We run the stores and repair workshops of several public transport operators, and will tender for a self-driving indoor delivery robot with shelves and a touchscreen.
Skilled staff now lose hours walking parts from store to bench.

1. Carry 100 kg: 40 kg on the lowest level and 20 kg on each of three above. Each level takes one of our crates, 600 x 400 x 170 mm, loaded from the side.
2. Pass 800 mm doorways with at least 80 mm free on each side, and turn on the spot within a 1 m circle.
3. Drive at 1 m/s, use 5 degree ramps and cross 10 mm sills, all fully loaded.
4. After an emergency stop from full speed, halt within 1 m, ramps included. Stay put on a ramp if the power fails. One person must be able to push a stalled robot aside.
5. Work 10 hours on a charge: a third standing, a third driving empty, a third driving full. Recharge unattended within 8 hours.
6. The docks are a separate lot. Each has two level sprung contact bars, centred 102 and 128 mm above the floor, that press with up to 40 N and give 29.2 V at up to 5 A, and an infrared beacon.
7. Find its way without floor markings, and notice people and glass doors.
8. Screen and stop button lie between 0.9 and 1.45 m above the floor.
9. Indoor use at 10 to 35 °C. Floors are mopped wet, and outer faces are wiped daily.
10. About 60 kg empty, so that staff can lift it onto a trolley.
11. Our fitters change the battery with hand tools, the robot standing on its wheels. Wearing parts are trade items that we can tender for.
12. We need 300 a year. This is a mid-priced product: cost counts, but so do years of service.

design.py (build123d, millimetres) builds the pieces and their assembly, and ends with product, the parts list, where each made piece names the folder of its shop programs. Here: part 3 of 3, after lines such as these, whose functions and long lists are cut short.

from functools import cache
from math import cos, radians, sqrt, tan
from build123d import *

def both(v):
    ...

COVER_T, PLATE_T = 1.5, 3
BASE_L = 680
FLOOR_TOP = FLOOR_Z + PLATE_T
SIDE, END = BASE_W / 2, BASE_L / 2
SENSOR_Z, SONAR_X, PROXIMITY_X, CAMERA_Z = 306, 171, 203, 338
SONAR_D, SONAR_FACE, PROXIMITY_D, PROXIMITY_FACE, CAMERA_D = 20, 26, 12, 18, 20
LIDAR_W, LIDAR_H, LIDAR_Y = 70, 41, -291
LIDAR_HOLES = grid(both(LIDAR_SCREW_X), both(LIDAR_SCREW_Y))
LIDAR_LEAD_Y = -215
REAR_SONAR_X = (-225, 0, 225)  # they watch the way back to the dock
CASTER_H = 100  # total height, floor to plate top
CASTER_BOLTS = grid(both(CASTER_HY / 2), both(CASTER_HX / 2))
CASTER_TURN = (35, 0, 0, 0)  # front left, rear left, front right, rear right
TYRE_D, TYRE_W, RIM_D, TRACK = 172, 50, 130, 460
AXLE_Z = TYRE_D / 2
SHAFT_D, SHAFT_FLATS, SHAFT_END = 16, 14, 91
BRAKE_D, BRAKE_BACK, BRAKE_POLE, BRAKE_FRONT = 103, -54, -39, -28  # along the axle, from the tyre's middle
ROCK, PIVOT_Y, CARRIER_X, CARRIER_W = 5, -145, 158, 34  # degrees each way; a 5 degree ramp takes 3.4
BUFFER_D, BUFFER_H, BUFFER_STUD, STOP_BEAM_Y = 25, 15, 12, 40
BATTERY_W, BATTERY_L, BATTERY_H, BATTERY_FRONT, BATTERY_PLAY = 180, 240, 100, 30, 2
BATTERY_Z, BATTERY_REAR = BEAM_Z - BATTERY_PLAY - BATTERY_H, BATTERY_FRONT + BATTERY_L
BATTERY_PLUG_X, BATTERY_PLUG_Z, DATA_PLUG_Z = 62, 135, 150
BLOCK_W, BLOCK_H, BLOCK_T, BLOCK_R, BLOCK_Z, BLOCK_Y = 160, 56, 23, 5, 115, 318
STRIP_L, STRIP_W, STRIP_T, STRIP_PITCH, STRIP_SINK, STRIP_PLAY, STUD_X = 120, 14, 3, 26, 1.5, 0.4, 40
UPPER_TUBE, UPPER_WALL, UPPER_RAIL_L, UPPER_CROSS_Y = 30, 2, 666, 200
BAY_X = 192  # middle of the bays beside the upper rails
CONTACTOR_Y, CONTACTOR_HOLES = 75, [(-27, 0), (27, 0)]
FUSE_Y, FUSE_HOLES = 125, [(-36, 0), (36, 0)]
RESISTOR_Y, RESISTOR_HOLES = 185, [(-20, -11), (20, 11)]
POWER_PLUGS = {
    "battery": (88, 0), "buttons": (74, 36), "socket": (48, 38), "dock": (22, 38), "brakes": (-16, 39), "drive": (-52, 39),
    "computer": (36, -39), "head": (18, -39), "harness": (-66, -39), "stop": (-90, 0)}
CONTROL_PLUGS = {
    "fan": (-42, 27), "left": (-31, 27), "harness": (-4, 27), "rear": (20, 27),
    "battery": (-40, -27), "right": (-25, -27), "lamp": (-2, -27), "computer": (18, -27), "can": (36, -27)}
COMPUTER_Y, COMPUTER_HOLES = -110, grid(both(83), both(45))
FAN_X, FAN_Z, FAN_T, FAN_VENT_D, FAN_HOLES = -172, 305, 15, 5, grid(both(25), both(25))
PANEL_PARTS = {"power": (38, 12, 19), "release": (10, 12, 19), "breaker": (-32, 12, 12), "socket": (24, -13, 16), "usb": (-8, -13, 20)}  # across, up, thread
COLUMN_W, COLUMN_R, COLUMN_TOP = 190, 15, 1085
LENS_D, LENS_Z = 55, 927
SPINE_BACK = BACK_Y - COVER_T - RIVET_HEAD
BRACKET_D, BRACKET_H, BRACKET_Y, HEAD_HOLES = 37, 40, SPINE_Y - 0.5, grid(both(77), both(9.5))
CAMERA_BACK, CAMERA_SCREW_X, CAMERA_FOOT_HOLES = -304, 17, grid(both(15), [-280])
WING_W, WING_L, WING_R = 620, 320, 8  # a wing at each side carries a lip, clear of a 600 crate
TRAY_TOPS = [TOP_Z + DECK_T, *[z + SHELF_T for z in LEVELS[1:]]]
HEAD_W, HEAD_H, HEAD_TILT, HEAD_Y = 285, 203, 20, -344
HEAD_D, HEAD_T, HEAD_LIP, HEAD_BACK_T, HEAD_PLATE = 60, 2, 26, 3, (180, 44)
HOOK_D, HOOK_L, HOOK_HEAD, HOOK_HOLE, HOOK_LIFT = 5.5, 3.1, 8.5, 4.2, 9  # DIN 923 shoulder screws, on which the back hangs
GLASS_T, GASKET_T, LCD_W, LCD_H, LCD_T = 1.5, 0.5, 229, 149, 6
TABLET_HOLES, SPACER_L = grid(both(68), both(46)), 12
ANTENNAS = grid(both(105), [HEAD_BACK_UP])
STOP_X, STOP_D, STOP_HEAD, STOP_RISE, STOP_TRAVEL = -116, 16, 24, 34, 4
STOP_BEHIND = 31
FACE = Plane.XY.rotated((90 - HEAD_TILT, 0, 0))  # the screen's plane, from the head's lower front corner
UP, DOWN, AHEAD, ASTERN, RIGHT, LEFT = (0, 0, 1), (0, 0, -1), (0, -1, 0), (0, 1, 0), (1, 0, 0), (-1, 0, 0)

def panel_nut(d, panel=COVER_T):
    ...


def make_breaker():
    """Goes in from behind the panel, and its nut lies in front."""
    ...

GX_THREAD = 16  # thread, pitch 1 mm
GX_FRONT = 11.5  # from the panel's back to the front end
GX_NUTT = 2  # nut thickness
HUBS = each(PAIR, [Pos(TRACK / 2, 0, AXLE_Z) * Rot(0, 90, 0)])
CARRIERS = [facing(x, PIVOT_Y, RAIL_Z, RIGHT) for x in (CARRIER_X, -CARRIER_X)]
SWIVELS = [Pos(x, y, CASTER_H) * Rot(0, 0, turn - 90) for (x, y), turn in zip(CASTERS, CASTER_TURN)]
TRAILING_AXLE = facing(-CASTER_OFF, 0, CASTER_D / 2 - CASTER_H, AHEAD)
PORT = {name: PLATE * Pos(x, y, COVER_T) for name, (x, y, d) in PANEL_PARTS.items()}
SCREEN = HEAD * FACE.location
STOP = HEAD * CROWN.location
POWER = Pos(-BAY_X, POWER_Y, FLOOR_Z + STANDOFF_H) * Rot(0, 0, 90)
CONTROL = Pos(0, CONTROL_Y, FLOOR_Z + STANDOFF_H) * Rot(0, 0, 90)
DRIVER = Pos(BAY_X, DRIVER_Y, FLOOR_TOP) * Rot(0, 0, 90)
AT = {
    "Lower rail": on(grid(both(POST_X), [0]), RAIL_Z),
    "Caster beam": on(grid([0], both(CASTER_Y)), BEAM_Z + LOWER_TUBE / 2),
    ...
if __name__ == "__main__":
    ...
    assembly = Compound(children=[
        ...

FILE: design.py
        PORT["usb"] * panel_nut(PANEL_PARTS["usb"][2]),  # USB port nut-1
        PORT["breaker"] * make_breaker(),  # Breaker-1
        PORT["breaker"] * panel_nut(PANEL_PARTS["breaker"][2], -3),  # Breaker nut-1
    ])

    # ======== Lists that the product is written with

    def copies(piece, *numbers):
        """Names of these copies of a piece, or of all that AT lists."""
        return [f"{piece}-{n}" for n in numbers or range(1, len(AT[piece]) + 1)]

    def joined(guests, hosts, how):
        """Shares the guests out evenly among the hosts, in order."""
        return [[guest, hosts[k * len(hosts) // len(guests)], how] for k, guest in enumerate(guests)]

    def put(names, way=UP, travel=60):
        return [{"put": names.split(", ") if isinstance(names, str) else names, "from": way, "travel": travel}]

    def fit(piece, first=1, last=None, travel=30, sense=1):
        """Steps that bring copies in along their own axes."""
        ways = {}
        for n, place in list(enumerate(AT[piece], 1))[first - 1:last]:
            ways.setdefault(tuple(round(sense * v, 4) + 0 for v in Plane(place).z_dir), []).append(f"{piece}-{n}")
        return [step for way, names in ways.items() for step in put(names, way, travel)]

    def built(name, steps, way=UP, travel=200):
        """A group that is put together on the bench, and then brought in."""
        return [{"group": name, "steps": steps}, *put(["@" + name], way, travel)]

    def cable(d, colour, *corners, rides=None):
        """A cable along straight runs, with bends of over three diameters; its first bends may ride on another body."""
        p = [Vector(c) for c in corners]
        runs = [(b - a).normalized() for a, b in zip(p, p[1:])]
        way = [(p[0], runs[0])]
        for corner, before, after in zip(p[1:], runs, runs[1:]):
            reach = 3.2 * d * tan(radians(before.get_angle(after)) / 2)
            way += [(corner - before * reach, before), (corner + after * reach, after)]
        way.append((p[-1], runs[-1]))
        through = [[rides if rides and k < 5 else "chassis", [round(v, 2) for v in at], [round(v, 3) for v in to]] for k, (at, to) in enumerate(way)]
        return {"d": d, "finish": f"{colour} plastic", "through": through}

    def made(piece, material, finish):
        return {piece: {"folder": piece.lower().replace(" ", "_"), "material": material, "finish": finish}}

    def unit(name, *parts):
        """The parts of one bought unit: piece, material, finish, grams and any threads."""
        return {piece: {"bought": name, "material": material, "finish": finish, "grams": grams, **({"threads": threads} if threads else {})} for piece, material, finish, grams, *threads in parts}

    def thread(d, pitch, start, end, male=False, at=(0, 0)):
        return {"male": male, "d": d, "pitch": pitch, "from": [*at, start], "to": [*at, end]}

    def panel_unit(name, piece, finish, grams, d, depth):
        return unit(name, (piece, "brass", finish, grams, thread(d, 1, -0.5, -depth, True)), (piece + " nut", "brass", "nickel", d / 8, thread(d, 1, -COVER_T, -COVER_T - 3)))

    PALE, BLACK, FRAME = "#d0d1cc paint", "#2b2f35 paint", "dark grey paint"
    ALLOY, STEEL, BAR = "aluminium 5052-H32", "mild steel S235", "aluminium 6061-T6"
    MADE = [
        (STEEL, FRAME, "Lower rail, Caster beam, Stop beam, Bumper tube, Caster bracket, Lower post, Battery tray"),
        (STEEL, FRAME, "Upper rail, Upper cross tube, Spine foot, Spine tube, Gusset, Head bracket"),
        ("structural steel S355", FRAME, "Pivot tube"),
        (ALLOY, PALE, "Lid, Upper floor, Top plate, Front skirt, Rear skirt, Front cover, Rear cover, Column cover, Post cover, Back cover, Post cap"),
        (ALLOY, BLACK, "Deck, Shelf, Shelf rim, Shelf lip, Shelf arm, Service panel"),
        (ALLOY, "aluminium", "Side frame, Side rail, Battery hatch, Camera bracket, Head plate"),
        (BAR, "aluminium", "Wheel carrier, Clamp cap, Caster pad, Slot post"),
        ("rubber EPDM", "#202326 rubber", "Deck mat"),
        ("foam", "black foam", "Battery pad, Screen gasket"),
        ("acetal (POM)", "black plastic", "Cable duct, Charge block"),
        ("copper", "nickel", "Charge strip"),
        ("acrylic", "#4a68b2 plastic", "Status lens"),
        (ALLOY, "#e4e3e4 paint", "Head shell, Head cheek, Screen frame"),
        ("ABS", "#e4e3e4 plastic", "Head back"),
        ("FR4", "green plastic", "Power board, Control board"),
    ]

    STANDARD = {
        "ISO7380 M3x6": "Board screw",
        "ISO7380 M3x8": "Lidar screw, Camera screw, Spacer screw, Speaker screw, Resistor screw",
        "ISO7380 M4x8": "Gear screw, Computer screw, Frame screw, Bracket screw, Back screw, Band screw, Cover screw, Panel screw, Head screw",
        "ISO7380 M4x20": "Fan screw",
        "ISO7380 M5x8": "Hatch screw, Floor screw, Shelf screw",
        "ISO7380 M5x10": "Deck screw, Top screw",
        "ISO7380 M6x20": "Arm bolt, Rail screw",
        "ISO7380 M8x16": "Caster screw",
        "ISO4762 M4x20": "Block screw",
        "ISO4762 M6x10": "Side screw",
        "ISO4762 M6x25": "Cap screw",
        "ISO4762 M8x25": "Foot bolt",
        "ISO4762 M8x35": "Pad screw",
        "ISO4762 M8x60": "Tier bolt",
        "ISO4032 M4": "Strip nut, Fan nut, Shoulder nut",
        "ISO7040 M8": "Caster nut",
        "ISO7089 M8": "Tier washer",
        "CLINCH M3": "Speaker nut, Resistor nut",
        "CLINCH M4": "Gear nut, Block nut, Skirt nut, Computer nut, Frame nut, Cover nut, Lip nut, Head nut",
        "CLINCH M5": "Hatch nut, Floor nut, Inner deck nut, Outer deck nut, Shelf nut, Top nut",
        "CLINCH M6": "Side nut",
        "STANDOFF M4x12": "Panel standoff",
        "STANDOFF M3x12": "Standoff",
        "STUD M4x35": "Strip stud",
    }
    pieces = {name: entry for material, finish, names in MADE for piece in names.split(", ") for name, entry in made(piece, material, finish).items()}
    pieces |= {piece: {"bought": size} for size, names in STANDARD.items() for piece in names.split(", ")}
    pieces["Deck screw"]["finish"] = "zinc steel"
    pieces |= unit(
        "brushless servo hub motor 6.5 inch, 24 V 200 W, 7 N m, 4096 count encoder, IP65, with spring-applied brake 12 N m (opens at 24 V 12 W, holds at 12 V 3 W)",
        ("Brake body", "steel", "blackened steel", 1000), ("Brake armature", "steel", "steel", 195), ("Brake disc", "aluminium", "aluminium", 72),
        ("Hub shaft", "steel", "steel", 145), ("Hub stator", "electrical steel", "grey steel", 1020), ("Hub winding", "copper", "copper", 480),
        ("Hub encoder", "FR4", "green plastic", 8), ("Hub bearing inner ring", "steel", "steel", 14), ("Hub bearing outer ring", "steel", "steel", 26),
        ("Hub drum", "aluminium", "black paint", 430), ("Hub rotor magnets", "steel", "nickel", 440), ("Hub cover", "aluminium", "black paint", 160),
        ("Hub code ring", "ferrite", "black plastic", 12), ("Tyre", "rubber", "dark grey rubber", 480))
    pieces |= unit(
        "swivel castor, top plate 77 x 67, 75 x 25 polyurethane, 25 trail, 75 kg",
        ("Caster plate", "zinc steel", "zinc steel", 153), ("Caster fork", "zinc steel", "blackened steel", 194), ("Caster wheel", "rubber", "black rubber", 87))
    pieces |= unit("flanged plain bush 25 x 28 x 16.5, flange 35, plastic", ("Bush", "PA6", "dark grey plastic", 3.7))
    pieces |= unit("shim ring 25 x 35 x 1, steel, DIN 988", ("Shim", "steel", "steel", 3.7))
    pieces |= unit("shaft circlip DIN 471 25 x 1.2, groove 23.9 x 1.3", ("Circlip", "spring steel", "blackened steel", 1.8))
    pieces |= unit("rubber buffer 25 x 15, 70 Shore A, one stud M6 x 12", ("Buffer", "rubber", "black rubber", 17, thread(6, 1, 0, -BUFFER_STUD, True)))
    pieces |= unit("shoulder screw DIN 923 M4 x 3", ("Shoulder screw", "zinc steel", "zinc steel", 2.1, thread(4, 0.7, 0, -6, True)))
    pieces |= unit("blind rivet nut M8, flat head, sheet 0.5-3, steel", ("Foot nut", "zinc steel", "zinc steel", 6.7, thread(8, 1.25, -8.5, -16.5)))
    pieces |= unit("blind rivet nut M6, flat head, sheet 0.5-3, steel", *[(nut, "zinc steel", "zinc steel", 4.3, thread(6, 1, -7.5, -14)) for nut in ("Spine nut", "Rail nut")])
    pieces |= unit("hexagon spacer M3 x 12, threaded through, brass", ("Spacer", "brass", "nickel", 2, thread(3, 0.5, 0, SPACER_L)))
    pieces |= unit("self-adhesive hinged cable clamp, 57 x 5 inside", ("Cable clamp", "PA6", "grey plastic", 6))
    pieces |= unit("nylon snap bush for a 20 mm hole, 3 mm panel", ("Grommet", "PA6", "black plastic", 1.2))
    pieces |= unit("nylon snap bush for a 20 mm hole, 2 mm panel", ("Lid grommet", "PA6", "black plastic", 1.2))
    pieces["Grommet"]["flexible"] = pieces["Lid grommet"]["flexible"] = True
    pieces |= unit("lithium iron phosphate battery 25.6 V 30 Ah, 60 A, IP65, with protection board, thermistor and RS485 charge gauge", ("Battery", "ABS", "#2a72c8 plastic", 6200))
    pieces |= unit("two-channel servo driver 24 to 48 V, 2 x 15 A, 30 A peak, with CAN, enable and quick-stop inputs, and brake chopper", ("Motor driver", "aluminium", "black paint", 430))
    pieces |= unit("wirewound resistor 3.3 ohm 50 W in an aluminium housing", ("Brake resistor", "aluminium", "aluminium", 32))
    pieces |= unit("DC contactor 50 A, coil 24 V 3 W", ("Contactor", "PBT", "black plastic", 130))
    pieces |= unit("MIDI fuse 40 A 58 V in its holder", ("Main fuse", "PA6", "black plastic", 45))
    pieces |= unit("laser scanner 905 nm, 270 degrees, 25 m, USB 5 V 2 W", ("Lidar", "PC", "#17151a plastic", 180, *[thread(3, 0.5, 0, 8, at=p) for p in LIDAR_HOLES]))
    pieces |= unit("fanless computer 12 V 15 W with audio amplifier", ("Navigation computer", "aluminium", "grey paint", 800))
    pieces |= unit("full-range loudspeaker 78 x 78 x 35, 4 ohm, 10 W", ("Speaker", "steel", "blackened steel", 190))
    pieces |= unit("axial fan 60 x 60 x 15, 5 V 1.2 W, 25 m3/h", ("Fan", "PBT", "black plastic", 41))
    pieces |= unit("time-of-flight depth camera, USB 5 V 1.5 W", ("Depth camera", "aluminium", "black paint", 55, *[thread(3, 0.5, 0, 8, at=(x, 0)) for x in both(CAMERA_SCREW_X)]))
    pieces |= unit("RGB LED disc 40 mm, 5 V 1 W", ("Status lamp", "FR4", "white plastic", 9))
    pieces |= unit("touchscreen 10.1 inch, 1280 x 800, 3 W, with cover glass", ("Touchscreen", "glass", "#050507 plastic", 420))
    pieces |= unit("Android single-board computer 12 V 6 W with wireless LAN and 4G", ("Screen computer", "FR4", "green plastic", 130))
    pieces |= unit("self-adhesive flat antenna 60 x 14", ("Antenna", "PET", "black plastic", 2))
    pieces |= unit(
        "emergency stop button 16 mm, 24 mm head, twist release, 2 NC",
        ("Stop button body", "PA6", "light grey plastic", 10, thread(STOP_D, 1, -0.5, -10, True)), ("Stop button head", "PA6", "#8c1c2c plastic", 6),
        ("Stop button nut", "PA6", "grey plastic", 1.5, thread(STOP_D, 1, -HEAD_T, -HEAD_T - 3)))
    pieces |= panel_unit("ultrasonic range sensor M20, RS485, 5 V 0.1 W", "Ultrasonic sensor", "stainless steel", 22, SONAR_D, 20)
    pieces |= panel_unit("infrared proximity sensor M12, RS485, 5 V 0.1 W", "Proximity sensor", "black plastic", 12, PROXIMITY_D, 20)
    pieces |= panel_unit("infrared dock beacon receiver M12, RS485, 5 V 0.1 W", "Dock receiver", "black plastic", 12, PROXIMITY_D, 20)
    pieces |= panel_unit("stainless latching push switch M19, 36 V 5 A", "Push button", "stainless steel", 18, 19, 16)
    pieces |= panel_unit("stainless momentary push switch M19, 36 V 5 A", "Release button", "stainless steel", 18, 19, 16)
    pieces |= unit(
        "GX aviation connector, 16 mm panel socket, 3 pins, 125 V, 7 A",
        ("Charge socket", "zinc alloy, nickel plated", "nickel", 9.6, thread(GX_THREAD, 1, 0, GX_FRONT, True)), ("Charge socket insert", "phenolic", "black plastic", 1.2),
        ("Charge socket pins", "brass, silver plated", "brass", 1.36), ("Charge socket nut", "brass, nickel plated", "nickel", 1.4, thread(GX_THREAD, 1, 2, 2 + GX_NUTT)))
    pieces |= panel_unit("USB-A panel socket M20", "USB port", "black plastic", 12, 20, 16)
    pieces |= unit("thermal circuit breaker 30 A 50 V, push to reset", ("Breaker", "PBT", "black plastic", 25, thread(12, 1, -1, 7.5, True)), ("Breaker nut", "brass", "nickel", 1.5, thread(12, 1, 0, 3)))

    HANDS = {1: "right", 2: "left"}  # as seen from the front
    CORNERS = {1: "front left", 2: "rear left", 3: "front right", 4: "rear right"}
    SIDEWAYS, NOSE_CASTER = {1: RIGHT, 2: LEFT}, {1: 3, 2: 1}

    def hub_fixed(n):
        motor = [f"Hub {part}-{n}" for part in ("shaft", "stator", "winding", "encoder")]
        return [*motor, f"Brake body-{n}", f"Brake armature-{n}", *copies("Hub bearing inner ring", 2 * n - 1, 2 * n)]

    def hub_turning(n):
        motor = [f"Hub {part}-{n}" for part in ("drum", "rotor magnets", "cover", "code ring")]
        return [*motor, f"Brake disc-{n}", f"Tyre-{n}", *copies("Hub bearing outer ring", 2 * n - 1, 2 * n)]

    bodies, joints, stops, swivels_on = {"chassis": ["Lower rail-1"]}, [], [], dict.fromkeys(CORNERS, "chassis")
    for n, hand in HANDS.items():
        rocker, caster = f"{hand} rocker", NOSE_CASTER[n]
        bodies[rocker] = [
            *[f"{part}-{n}" for part in ("Wheel carrier", "Clamp cap", "Caster pad")], *hub_fixed(n),
            *[name for part in ("Bush", "Buffer", "Pad screw", "Cap screw") for name in copies(part, 2 * n - 1, 2 * n)],
            f"Caster plate-{caster}", *copies("Caster screw")[4 * caster - 4:4 * caster]]
        bodies[f"{hand} wheel"], swivels_on[caster] = hub_turning(n), rocker
        joints += [  # the floor sets the rocker, which stands at mid travel where that is level
            {"name": rocker, "type": "hinge", "on": "chassis", "moves": rocker, "at": CARRIERS[n - 1].position, "axis": RIGHT, "range": [-ROCK, ROCK]},
            {"name": f"{hand} wheel", "type": "hinge", "on": rocker, "moves": f"{hand} wheel", "at": HUBS[n - 1].position, "axis": RIGHT}]
        stops += [
            {"joint": rocker, "at": -ROCK, "between": [f"Buffer-{2 * n - 1}", "Caster beam-1"]},
            {"joint": rocker, "at": ROCK, "between": [f"Buffer-{2 * n}", "Stop beam-1"]}]
    for n, corner in CORNERS.items():
        axle = Plane(SWIVELS[n - 1] * TRAILING_AXLE)
        bodies[f"{corner} fork"], bodies[f"{corner} caster"] = [f"Caster fork-{n}"], [f"Caster wheel-{n}"]
        joints += [
            {"name": f"{corner} swivel", "type": "hinge", "on": swivels_on[n], "moves": f"{corner} fork", "at": SWIVELS[n - 1].position, "axis": UP},
            {"name": f"{corner} caster", "type": "hinge", "on": f"{corner} fork", "moves": f"{corner} caster", "at": axle.origin, "axis": axle.z_dir}]
    bodies["stop button"] = ["Stop button head-1"]
    joints.append({"name": "stop button", "type": "slide", "on": "chassis", "moves": "stop button", "at": STOP.position, "axis": -FACE.y_dir, "range": [0, STOP_TRAVEL]})

    SIDE_FRAMES, TUBES, FEET = copies("Side frame"), copies("Spine tube"), copies("Spine foot", 1, 2)
    # Screws in rockers, posts, spines, shelf arms, hatch and fan, and the shoulder screws, go in with medium thread locker; the clamp caps' get 8 N m, the tier bolts 18.
    joins = [
        # MIG fillet welds on the steel frames, in a jig; the pivot tube is welded at the rails' inner walls, 27 from its journals.
        # TIG stitches on the screen frame's outer edge, and seams ground flush on the head's cheeks.
        # TIG stitches on the shelf rims, in the middle and from 180 outward: over the arms, where they bend most, rim and shelf keep their temper.
        # The side lips get theirs in the middle and at both ends.
        *[[a, b, "weld"] for a in copies("Lower rail") for b in (*copies("Caster beam"), "Stop beam-1", "Bumper tube-1", "Pivot tube-1", "Battery tray-1")],
        *joined(copies("Lower post"), copies("Lower rail"), "weld"), *joined(copies("Caster bracket"), ["Caster beam-2"], "weld"),
        *[[a, b, "weld"] for a in copies("Upper cross tube") for b in copies("Upper rail")],
        *joined(TUBES, FEET, "weld"), *joined(TUBES, copies("Head bracket", 1, 2), "weld"),
        *joined(copies("Gusset"), TUBES, "weld"), *joined(copies("Gusset"), FEET, "weld"),
        *[join for part in ("Shelf rim", "Shelf lip") for join in joined(copies(part), ["Deck-1", *copies("Shelf", 1, 2, 3)], "weld")],
        *joined(["Screen frame-1", *copies("Head cheek")], ["Head shell-1"], "weld"),
        *joined(copies("Hatch nut"), ["Battery tray-1"], "press"), *joined(copies("Block nut"), ["Battery hatch-1"], "press"),
        *joined(copies("Skirt nut"), copies("Side rail"), "press"), *joined(copies("Inner deck nut"), ["Top plate-1"], "press"),
        *[join for nut in ("Top nut", "Side nut") for join in joined(copies(nut), copies("Head bracket", 1, 2), "press")],
        *[[name, "Upper floor-1", "press"] for part in ("Standoff", "Floor nut", "Computer nut", "Speaker nut", "Gear nut", "Resistor nut") for name in copies(part)],
        *joined(copies("Bush"), copies("Wheel carrier", 1, 2), "press"), *joined(copies("Circlip"), ["Pivot tube-1"], "snap"),
        *joined(copies("Strip stud"), copies("Charge strip", 1, 2), "press"),
        *joined(copies("Foot nut"), copies("Upper rail", 1, 2, 2, 1), "crimp"),
        *joined(copies("Spine nut"), TUBES, "crimp"), *joined(copies("Rail nut"), copies("Caster beam", 1, 2, 1, 2), "crimp"),
        *[join for nut in ("Frame nut", "Cover nut", "Outer deck nut") for join in joined(copies(nut), SIDE_FRAMES, "press")],
        *joined(copies("Lip nut"), ["Column cover-1", "Post cover-1"], "press"),
        *joined(copies("Shelf nut"), copies("Shelf arm"), "press"),
        *joined(copies("Panel standoff"), ["Rear cover-1"], "press"),
        *joined(copies("Head nut"), ["Head shell-1"], "press"),
        ["Lid grommet-1", "Lid-1", "snap"], ["Grommet-1", "Head bracket-1", "snap"],
        *joined(copies("Antenna"), ["Head back-1"], "glue"),
        *joined(copies("Cable clamp"), ["Back cover-1"], "glue"),
        ["Battery pad-1", "Battery hatch-1", "glue"], ["Deck mat-1", "Deck-1", "glue"],
        ["Status lens-1", "Column cover-1", "glue"], ["Status lamp-1", "Status lens-1", "glue"],
        ["Screen gasket-1", "Screen frame-1", "glue"], ["Touchscreen-1", "Screen gasket-1", "glue"],
    ]

    def caster(n):
        screws = zip(copies("Caster screw")[4 * n - 4:], CASTER_BOLTS)
        return put([f"Caster {part}-{n}" for part in ("plate", "fork", "wheel")], DOWN, 120) + [{"put": [name], "path": [[0, 0, -16.5], [1.5 * u, 0, 0], [0, 0, -CASTER_H]]} for name, (u, v) in screws]

    def wheel_module(n):
        pair = (2 * n - 1, 2 * n)
        bench = [*put(f"Wheel carrier-{n}"), *fit("Bush", *pair), *put(f"Caster pad-{n}", DOWN), *fit("Pad screw", *pair, 50), *fit("Buffer", *pair), *caster(NOSE_CASTER[n])]
        return [
            *built(f"{HANDS[n]} rocker", bench, SIDEWAYS[n]), *fit("Shim", n, n), *fit("Circlip", n, n),
            *put(hub_fixed(n) + hub_turning(n), DOWN, 190), *put(f"Clamp cap-{n}", DOWN), *fit("Cap screw", *pair, 50)]

    def side_rail(n):
        return built(f"side rail {n}", [*put(f"Side rail-{n}"), *fit("Skirt nut", 4 * n - 3, 4 * n)], SIDEWAYS[n], 60)

    def spine(n):
        """The bracket's nuts are pressed in before it is welded on."""
        pair = (2 * n - 1, 2 * n)
        bracket = [*put(f"Head bracket-{n}"), *fit("Top nut", 4 * n - 3, 4 * n, 50), *fit("Side nut", *pair)]
        return built(f"spine {n}", [
            *put(f"Spine foot-{n}"), *put(copies("Spine tube", *pair)), *put(copies("Gusset", *pair), ASTERN if n == 1 else AHEAD),
            *built(f"bracket {n}", bracket, UP, 60), *fit("Spine nut", 8 * n - 7, 8 * n)])

    def arm(k, way, travel):
        return built(f"arm {k}", put(f"Shelf arm-{k}") + fit("Shelf nut", 2 * k - 1, 2 * k), way, travel)

    def arm_bolts(level):
        """They come down between the arms, and in under the flange."""
        bolts = list(zip(copies("Arm bolt"), AT["Arm bolt"]))[4 * level:4 * level + 4]
        return [{"put": [name], "path": [Plane(at).z_dir * 30, [-0.7 * at.position.X, 0, 0], [0, 0, COLUMN_TOP - at.position.Z + 20]]} for name, at in bolts]

    def shelf(n):
        arms = arm(2 * n + 1, RIGHT, 300) + arm(2 * n + 2, LEFT, 300)
        tray_steps = put(f"Shelf-{n}") + put(copies("Shelf rim", 2 * n + 1, 2 * n + 2)) + put(copies("Shelf lip", 2 * n + 1, 2 * n + 2))
        return [*arms, *arm_bolts(n), *built(f"shelf {n}", tray_steps, UP, 500), *fit("Shelf screw", 4 * n - 3, 4 * n)]

    OUT, CROWNWARD = tuple(FACE.z_dir), tuple(FACE.y_dir)
    order = [
        *put("Pivot tube-1"), *put("Lower rail-1", LEFT, 90), *put("Lower rail-2", RIGHT, 90), *put([*copies("Caster beam"), "Stop beam-1", *copies("Lower post")]),
        *put("Bumper tube-1", AHEAD), *put(copies("Caster bracket"), DOWN), *built("tray", put("Battery tray-1") + fit("Hatch nut"), DOWN, 60), *fit("Rail nut"),
        *caster(2), *caster(4), *fit("Caster nut"), *wheel_module(1), *wheel_module(2), *side_rail(1), *side_rail(2), *fit("Rail screw", travel=110),
        *built("lid", [*put("Lid-1"), *put("Lidar-1"), *fit("Lidar screw"), *put("Lid grommet-1", UP, 30)]),
        *put(["Cable duct-1", *copies("Slot post")]),
        *built("upper frame", [
            *put(copies("Upper rail")), *put(copies("Upper cross tube")), *fit("Foot nut"),
            *built("floor", [
                *put("Upper floor-1"), *fit("Standoff", sense=-1),
                *[step for nut in ("Floor nut", "Computer nut", "Speaker nut", "Gear nut", "Resistor nut") for step in fit(nut)]], DOWN, 60), *fit("Floor screw", travel=50),
            *[step for n in (1, 2) for step in built(f"side {n}", [*put(f"Side frame-{n}"), *fit("Frame nut", 3 * n - 2, 3 * n), *fit("Cover nut", 8 * n - 7, 8 * n), *fit("Outer deck nut", 2 * n - 1, 2 * n)])],
            *fit("Frame screw")]),
        *fit("Tier washer", travel=100), *fit("Tier bolt", travel=100),
        *put("Motor driver-1, Contactor-1, Main fuse-1, Brake resistor-1, Power board-1, Control board-1, Navigation computer-1, Speaker-1, Speaker-2", UP, 170),
        *fit("Gear screw"), *fit("Resistor screw"), *fit("Computer screw"), *fit("Board screw", 1, 10), *fit("Speaker screw"),
        *spine(1), *spine(2), *fit("Foot bolt"), *put("Grommet-1", UP, 30),
        *built("camera", put("Camera bracket-1") + put("Depth camera-1", AHEAD) + fit("Camera screw"), AHEAD, 100), *fit("Bracket screw"),
        *put(copies("Back cover", 1, 2), UP, 750), *fit("Cable clamp", travel=80), *arm(1, UP, 750), *arm(2, UP, 750), *arm_bolts(0),
        *built("top", put("Top plate-1") + fit("Inner deck nut"), UP, 720),
        *built("deck", put("Deck-1") + put(copies("Shelf rim", 1, 2)) + put(copies("Shelf lip", 1, 2)) + put("Deck mat-1"), UP, 720), *fit("Deck screw"),
        *shelf(1), *shelf(2), *shelf(3), *put("Post cap-1"),
        *built("head", [
            *put("Head shell-1"), *fit("Head nut", travel=80), {"put": ["Screen frame-1"], "path": [FACE.z_dir * -5, [HEAD_W, 0, 0]]},
            *put("Head cheek-1", LEFT), *put("Head cheek-2", RIGHT),
            *fit("Shoulder screw"), *[{"put": [name], "path": [FACE.z_dir * 8, FACE.y_dir * 60, FACE.z_dir * -150]} for name in copies("Shoulder nut")],
            {"put": ["Head plate-1"], "path": [[0, 0, HEAD_LIP], [0, 150, 0]]},
            *put("Stop button body-1, Stop button head-1", CROWNWARD), {"put": ["Stop button nut-1"], "path": [FACE.y_dir * -35, FACE.z_dir * -60]}]), *fit("Top screw"),
        *put("Screen gasket-1", OUT), *put("Touchscreen-1", OUT),
        {"group": "head back", "steps": [*put("Head back-1"), *fit("Spacer"), *fit("Spacer screw"), *fit("Antenna"), *put("Screen computer-1", OUT), *fit("Board screw", 11, 14)]},
        {"put": ["@head back"], "path": [FACE.y_dir * HOOK_LIFT, FACE.z_dir * -30, [0, 100, 0], [0, 0, HEAD_H]]}, *fit("Head screw"),
        *built("column", put("Column cover-1") + fit("Lip nut", 1, 6), AHEAD, 350), *built("lamp", put("Status lens-1") + put("Status lamp-1", ASTERN), AHEAD, 30),
        *built("rear post", put("Post cover-1") + fit("Lip nut", 7, 12), ASTERN, 350), *fit("Band screw"), *fit("Back screw"), *fit("Side screw"),
        *put("Battery-1", ASTERN, 330),
        *built("hatch", [
            *put("Battery hatch-1"), *fit("Block nut"), *put("Battery pad-1", AHEAD),
            *built("dock contacts", [
                *put("Charge block-1"), *[step for n in (1, 2) for step in built(f"strip {n}", put(f"Charge strip-{n}") + fit("Strip stud", 2 * n - 1, 2 * n, 40, -1), ASTERN, 50)],
                *fit("Strip nut", 1, 4), *fit("Strip nut", 5, 8)], ASTERN, 60), *fit("Block screw")], ASTERN, 90), *fit("Hatch screw"),
        *put("Front skirt-1", AHEAD, 350), *put("Rear skirt-1", ASTERN, 350),
        *built("front cover", [
            *put("Front cover-1"), *put(copies("Ultrasonic sensor", 1, 2) + copies("Proximity sensor"), AHEAD),
            *put(copies("Ultrasonic sensor nut", 1, 2) + copies("Proximity sensor nut", 1, 2), ASTERN)], AHEAD, 350),
        *built("rear cover", [
            *put("Rear cover-1"), *fit("Panel standoff", sense=-1), *put("Fan-1", AHEAD), *fit("Fan screw"), *fit("Fan nut"),
            *put([*copies("Ultrasonic sensor", 3, 4, 5), "Dock receiver-1"], ASTERN), *put([*copies("Ultrasonic sensor nut", 3, 4, 5), "Dock receiver nut-1"], AHEAD),
            *built("service panel", [
                *put("Service panel-1"), *put("Push button-1, Release button-1, USB port-1", ASTERN), *put("Push button nut-1, Release button nut-1, USB port nut-1, Breaker-1", AHEAD),
                *put("Charge socket-1, Charge socket insert-1, Charge socket pins-1", AHEAD), *put("Charge socket nut-1, Breaker nut-1", ASTERN)], AHEAD, 350),
            *fit("Panel screw")], ASTERN, 350), *fit("Cover screw"),
    ]

    def plug(board, places, name, along=0):
        return (board * Pos(places[name][0] + along, places[name][1], 11)).position

    def power(name, along=0):
        return plug(POWER, POWER_PLUGS, name, along)

    def control(name):
        return plug(CONTROL, CONTROL_PLUGS, name)

    def port(name, behind, across=0):
        return (PORT[name] * Pos(across, 0, -behind)).position

    def head(x, up, behind):
        return (SCREEN * Pos(x, up, -behind)).position

    def riser(x, low, high=1000):
        return [(x, -UPPER_CROSS_Y, low), (x, SPINE_BACK - 7, low), (x, SPINE_BACK - 7, high)]

    def neck(x, y, high=1095):
        return [(x, BRACKET_Y + y, 1060), (x, BRACKET_Y + y, high)]

    def computer(x, side, out=0):
        """A plug on its front (-1) or rear (1) face."""
        return (x, COMPUTER_Y + side * (66 + out), FLOOR_TOP + 34)

    def fuse(side):
        return (BAY_X + 23 * side, FUSE_Y, FLOOR_TOP + 30)

    def contactor(x, z=62):
        """Its live stud is at x = -12, and the driver's at 12."""
        return (BAY_X + x, CONTACTOR_Y, FLOOR_TOP + z)

    def driver(x, y, z):
        return (DRIVER * Pos(x, y, z)).position

    def level(z, *places):
        return [(x, y, z) for x, y, *_ in places]

    def over(z, start, *places):
        """Up from the start, along at this height, and down on the last place."""
        return [start, *level(z, start, *places), places[-1]]

    def battery(side, z, x, y):
        """From a socket, round the battery's side, to under a place in the duct."""
        socket, channel = side * BATTERY_PLUG_X, side * (BATTERY_W / 2 + 11)
        return level(z, (socket, BATTERY_REAR - 6), (socket, BATTERY_REAR + 25), (channel, BATTERY_REAR + 25), (channel, y), (x, y))

    def dock(strip, z, x, y):
        """From a strip's stud, round the battery's left side, to under a place in the duct."""
        behind, channel = BLOCK_Y - 8.5, -BATTERY_W / 2 - 11
        return [(-STUD_X - 2, behind, BLOCK_Z + strip * STRIP_PITCH / 2), *level(z, (channel, behind), (channel, y), (x, y))]

    def motor(side, z, plug_x):
        """It hangs in a loop from the shaft, for the rocker's swing."""
        loop = level(AXLE_Z, (side * (TRACK / 2 - SHAFT_END), 0), (side * 70, 0))
        return [*loop, *over(z, (side * 10, -2, 120), driver(plug_x, 22, 56))]

    def brake(side, z):
        x, rim = side * (TRACK / 2 + BRAKE_BACK + 8), -BRAKE_D / 2
        lead = level(AXLE_Z, (x, rim), (x, rim - 13), (side * 90, rim - 13))
        return [*lead, *over(z, (side * 9, -10, 120), power("brakes", -1.6 * side))]

    def chain(end, *sensors):
        """From sensor to sensor, behind the front (-1) or rear (1) cover."""
        return [cable(3, "grey", *[(x, end * (END - back), z) for (x, z), back in ((a, 24), (a, 44), (b, 44), (b, 24))]) for a, b in zip(sensors[::2], sensors[1::2])]

    # Rails
    #   25.6 V drive rail, 30 A, 40 A peak: battery with its protection board, main fuse, breaker, contactor, motor driver; 6 mm2 red and black.
    #     The power board fills the driver's capacitors through 24 ohms before the contactor closes, and reads the rail to find a welded contact.
    #     Over 31 V the driver's chopper puts braking energy into the brake resistor.
    #   25.6 V logic rail, 5 A: from the contactor's live stud through the power board's fuse and the power button; converters, coil (3 W), brakes (27 W for 0.3 s to open).
    #   12 V, 5 A, power board: navigation computer (15 W) with lidar and camera on its USB (3.5 W) and its amplifier (23.5 W at most); the head (9 W); the open brakes (5.7 W). 4.7 A at most.
    #   5 V, 3 A, power board: control board with its 3.3 V, range sensors, dock receiver, status lamp, fan.
    #   29.2 V charge, 5 A: dock strips or charge socket, each through blocking diodes, then a fuse, to the battery. The charger's plug disarms the drives.
    #   The robot takes 40 W standing, and at 1 m/s 61 W empty and 82 W loaded. Nine tenths of 768 Wh last 11 hours with a third of each, and 8.4 driving loaded all the time.
    # Hub motors and their encoders: one channel of the driver each, by a hybrid cable through the hollow shaft. The driver takes CAN from the control board,
    #   and is limited to 1 m/s and 1.3 m/s2. Ordinary starts and stops take 0.5 m/s2.
    # Brakes: closed by their springs; the power board opens them with the battery's voltage and holds them from 12 V, or the release button opens them while it is held for pushing.
    #   Their 2 x 12 N m hold the loaded robot on a ramp of 5 degrees, which asks 2 x 6.2 N m. If the supply fails at 1 m/s, they stop it in 0.31 m, and in 0.63 m down that ramp.
    # Stop button, category 1: each of its two contacts at once has the driver brake at 1.3 m/s2, which takes 0.38 m from 1 m/s, and 0.56 m loaded down the ramp with good grip.
    #   1.2 s later its timer on the power board cuts the contactor's coil, the driver's enable and the brakes' current, without the controller.
    #   The computers stay on, and the robot starts again only from the screen.
    # Battery's charge gauge, range sensors and dock receiver: RS485 on the control board. Fan and lamp: its outputs. Speakers: the navigation computer's amplifier.
    BREAKER_Z, REAR_Y = port("breaker", 0).Z, END - 24
    cables = [
        cable(6, "red", *battery(1, BATTERY_PLUG_Z, 12, 7), *level(296, (12, 7), fuse(-1)), fuse(-1)),
        cable(6, "red", fuse(1), *level(BREAKER_Z, fuse(1)), port("breaker", 85, -7), port("breaker", 41.5, -7)),
        cable(6, "red", port("breaker", 41.5, 7), port("breaker", 85, 7), *level(BREAKER_Z, contactor(-12)), contactor(-12)),
        cable(6, "red", *over(324, contactor(12), driver(24, -20, 44))),
        cable(6, "black", *battery(-1, BATTERY_PLUG_Z, -12, 6), *level(348, (-12, 6), driver(-24, -20, 44)), driver(-24, -20, 44)),
        cable(3, "red", contactor(-16, 57), contactor(-40, 57), *level(308, (110, 85), power("battery", 2.5)), power("battery", 2.5)),  # logic rail
        cable(3, "black", *over(352, driver(-14, -20, 44), (60, 25), power("battery", -2.5))),
        *[cable(3, "white", *over(z, driver(x, -20, 44), (250, 20), (250, 150), (BAY_X + lug, RESISTOR_Y, FLOOR_TOP + 9))) for z, x, lug in ((312, 0, -34), (296, 10, 34))],
        cable(7, "black", *motor(1, 340, 32), rides="right rocker"), cable(7, "black", *motor(-1, 356, -32), rides="left rocker"),
        cable(3, "black", *brake(1, 316), rides="right rocker"), cable(3, "black", *brake(-1, 300), rides="left rocker"),
        cable(3, "red", *dock(1, 152, -4, 16), *level(348, (-4, 16), power("dock", 2)), power("dock", 2)),
        cable(3, "black", *dock(-1, 145, -8, 12), *level(344, (-8, 12), power("dock", -2)), power("dock", -2)),
        cable(4, "green", *battery(1, DATA_PLUG_Z, 6, 14), *level(308, (6, 14), control("battery")), control("battery")),  # charge gauge
        cable(5, "black", port("socket", 13.5), port("socket", 50), *level(356, (85, 215), (-120, 190), power("socket")), power("socket")),
        *[cable(4, "grey", port(name, 30), port(name, 60), *level(z, (85, 225), (-120, 215), power("buttons", along)), power("buttons", along)) for name, z, along in (("power", 352, -2.5), ("release", 292, 2.5))],
        cable(3, "yellow", power("drive"), *level(324, power("drive"), (-100, 30), (110, 45)), contactor(-45, 30), contactor(-20, 30)),  # contactor's coil
        cable(2, "red", power("drive", 4), *level(304, power("drive", 4), (-100, 35), (200, 45)), (BAY_X + 12, CONTACTOR_Y - 16, FLOOR_TOP + 57), (BAY_X + 12, CONTACTOR_Y - 4, FLOOR_TOP + 57)),  # precharge
        cable(3, "yellow", *over(328, power("drive", -4), driver(-4, 30, 40))),  # driver's enable and quick stop
        cable(4, "green", *over(316, control("can"), (120, 20), driver(4, 30, 40))),
        cable(6, "grey", *over(284, power("harness"), control("harness"))),
        cable(5, "red", *over(336, power("computer"), computer(-60, 1, 20)), computer(-60, 1)),
        cable(5, "red", power("head"), *level(308, power("head")), *riser(-14, 308), *neck(-3.2, 2.5), head(-14, 50, 40), head(-14, 61, 40)),
        cable(4, "black", port("usb", 26), port("usb", 55), *level(332, (110, 200), computer(60, 1, 20)), computer(60, 1, 20), computer(60, 1)),
        cable(4, "black", (0, LIDAR_Y + 39, 200), *level(200, (0, LIDAR_LEAD_Y)), (0, LIDAR_LEAD_Y, 170), *over(340, (0, -16, 170), computer(-40, 1, 16)), computer(-40, 1)),
        cable(4, "grey", *over(332, control("computer"), computer(40, 1, 20)), computer(40, 1)),
        cable(5, "blue", computer(20, -1), computer(20, -1, 18), (14, -215, 300), *riser(14, 300)[1:], *neck(3.2, 2.5), head(14, 50, 40), head(14, 61, 40)),  # network to the head
        cable(4, "yellow", power("stop"), *level(308, power("stop")), *riser(-25, 308), *neck(0, -4, 1112), head(-85, 70, 24), head(STOP_X, 120, STOP_BEHIND), head(STOP_X, HEAD_H - 34, STOP_BEHIND)),
        cable(4, "black", (0, CAMERA_BACK, CAMERA_Z), (0, -240, CAMERA_Z), computer(0, -1, 18), computer(0, -1)),
        cable(3, "white", control("lamp"), *level(316, control("lamp"), (30, 20)), *riser(25, 316, 860), (0, -305, 890), (0, -305, LENS_Z), (0, 10 - END, LENS_Z)),
        cable(3, "black", control("fan"), *level(304, control("fan"), (-110, 200)), (-110, 331, FAN_Z), (FAN_X + 30, 331, FAN_Z)),
        *[cable(3, "grey", control(hand), *level(z, control(hand), (s * 100, 0)), (s * 168, -230, SENSOR_Z), (s * 168, 24 - END, SENSOR_Z)) for s, hand, z in ((1, "right", 312), (-1, "left", 288))],
        *[link for s in both(1) for link in chain(-1, (s * 175, SENSOR_Z), (s * PROXIMITY_X, SENSOR_Z))],
        cable(3, "grey", control("rear"), *level(292, control("rear")), (0, 220, SENSOR_Z - 4), (0, REAR_Y, SENSOR_Z - 4)),
        *chain(1, (0, SENSOR_Z + 4), (0, CAMERA_Z)),
        *[cable(3, "grey", *level(SENSOR_Z, (s * 5, REAR_Y), (s * 5, 235)), *level(336, (s * 100, 232), (x, 235)), *level(SENSOR_Z, (x, 280), (x, REAR_Y))) for s, x in zip(both(1), REAR_SONAR_X[::2])],
        *[cable(3, "white", computer(s * 60, -1), computer(s * 60, -1, 20), (s * 173, -170, FLOOR_TOP + 34)) for s in both(1)],  # speakers
        cable(1.5, "orange", head(0, 148, 43), head(0, 148, GLASS_T + LCD_T)),  # display ribbon
        *[cable(1.2, "black", head(0.55 * x, up, 46.4), head(0.55 * x, up, 40), head(x, up, 40), head(x, up, 59)) for x, up in ANTENNAS],
    ]

    def swivels(angles):
        """Turns the casters so far from trailing straight behind."""
        return {f"{corner} swivel": angle - drawn for corner, angle, drawn in zip(CORNERS.values(), angles, CASTER_TURN)}

    product = {
        "name": "Shelved delivery robot, 100 kg",
        "yearly": 300,
        "pieces": pieces,
        "bodies": bodies,
        "joins": joins,
        "joints": joints,
        "stops": stops,
        "drives": [{"joint": f"{hand} wheel", "by": [f"Hub stator-{n}", f"Hub rotor magnets-{n}"], "rated": 7, "peak": 18, "speed": 670, "brake": True} for n, hand in HANDS.items()],
        "tools": [{"on": on_copy, "at": [0, 0, z], "payload_kg": kg} for on_copy, z, kg in zip(["Deck-1", *copies("Shelf", 1, 2, 3)], TRAY_TOPS, (40, 20, 20, 20))],
        "rolls": {"along": AHEAD, "wheels": [[f"{hand} wheel", f"Tyre-{n}"] for n, hand in HANDS.items()] + [[f"{corner} caster", f"Caster wheel-{n}"] for n, corner in CORNERS.items()]},
        "carries": [{"on": ["Deck mat-1"], "newtons": 400}, *[{"on": [name], "newtons": 200} for name in copies("Shelf", 1, 2, 3)]],
        "cables": cables,
        "order": order,
        "show": [
            {"light": True, "seconds": 0.4},
            {"move": {"roll": 80, **swivels((0, 0, 0, 0))}, "seconds": 0.6},
            {"move": {"roll": 1000}, "seconds": 2},
            {"move": {"stop button": STOP_TRAVEL}, "seconds": 0.4},
            {"move": {"stop button": 0}, "seconds": 0.4},
            {"move": {"roll": 880, **swivels((180, 180, -180, -180))}, "seconds": 0.8},
            {"move": {"roll": 0}, "seconds": 2},
        ],
        "spec": {"size": [WING_W, BASE_L, None], "grams": 60000, "volts": 25.6, "watts": 61, "run_hours": 10},
    }
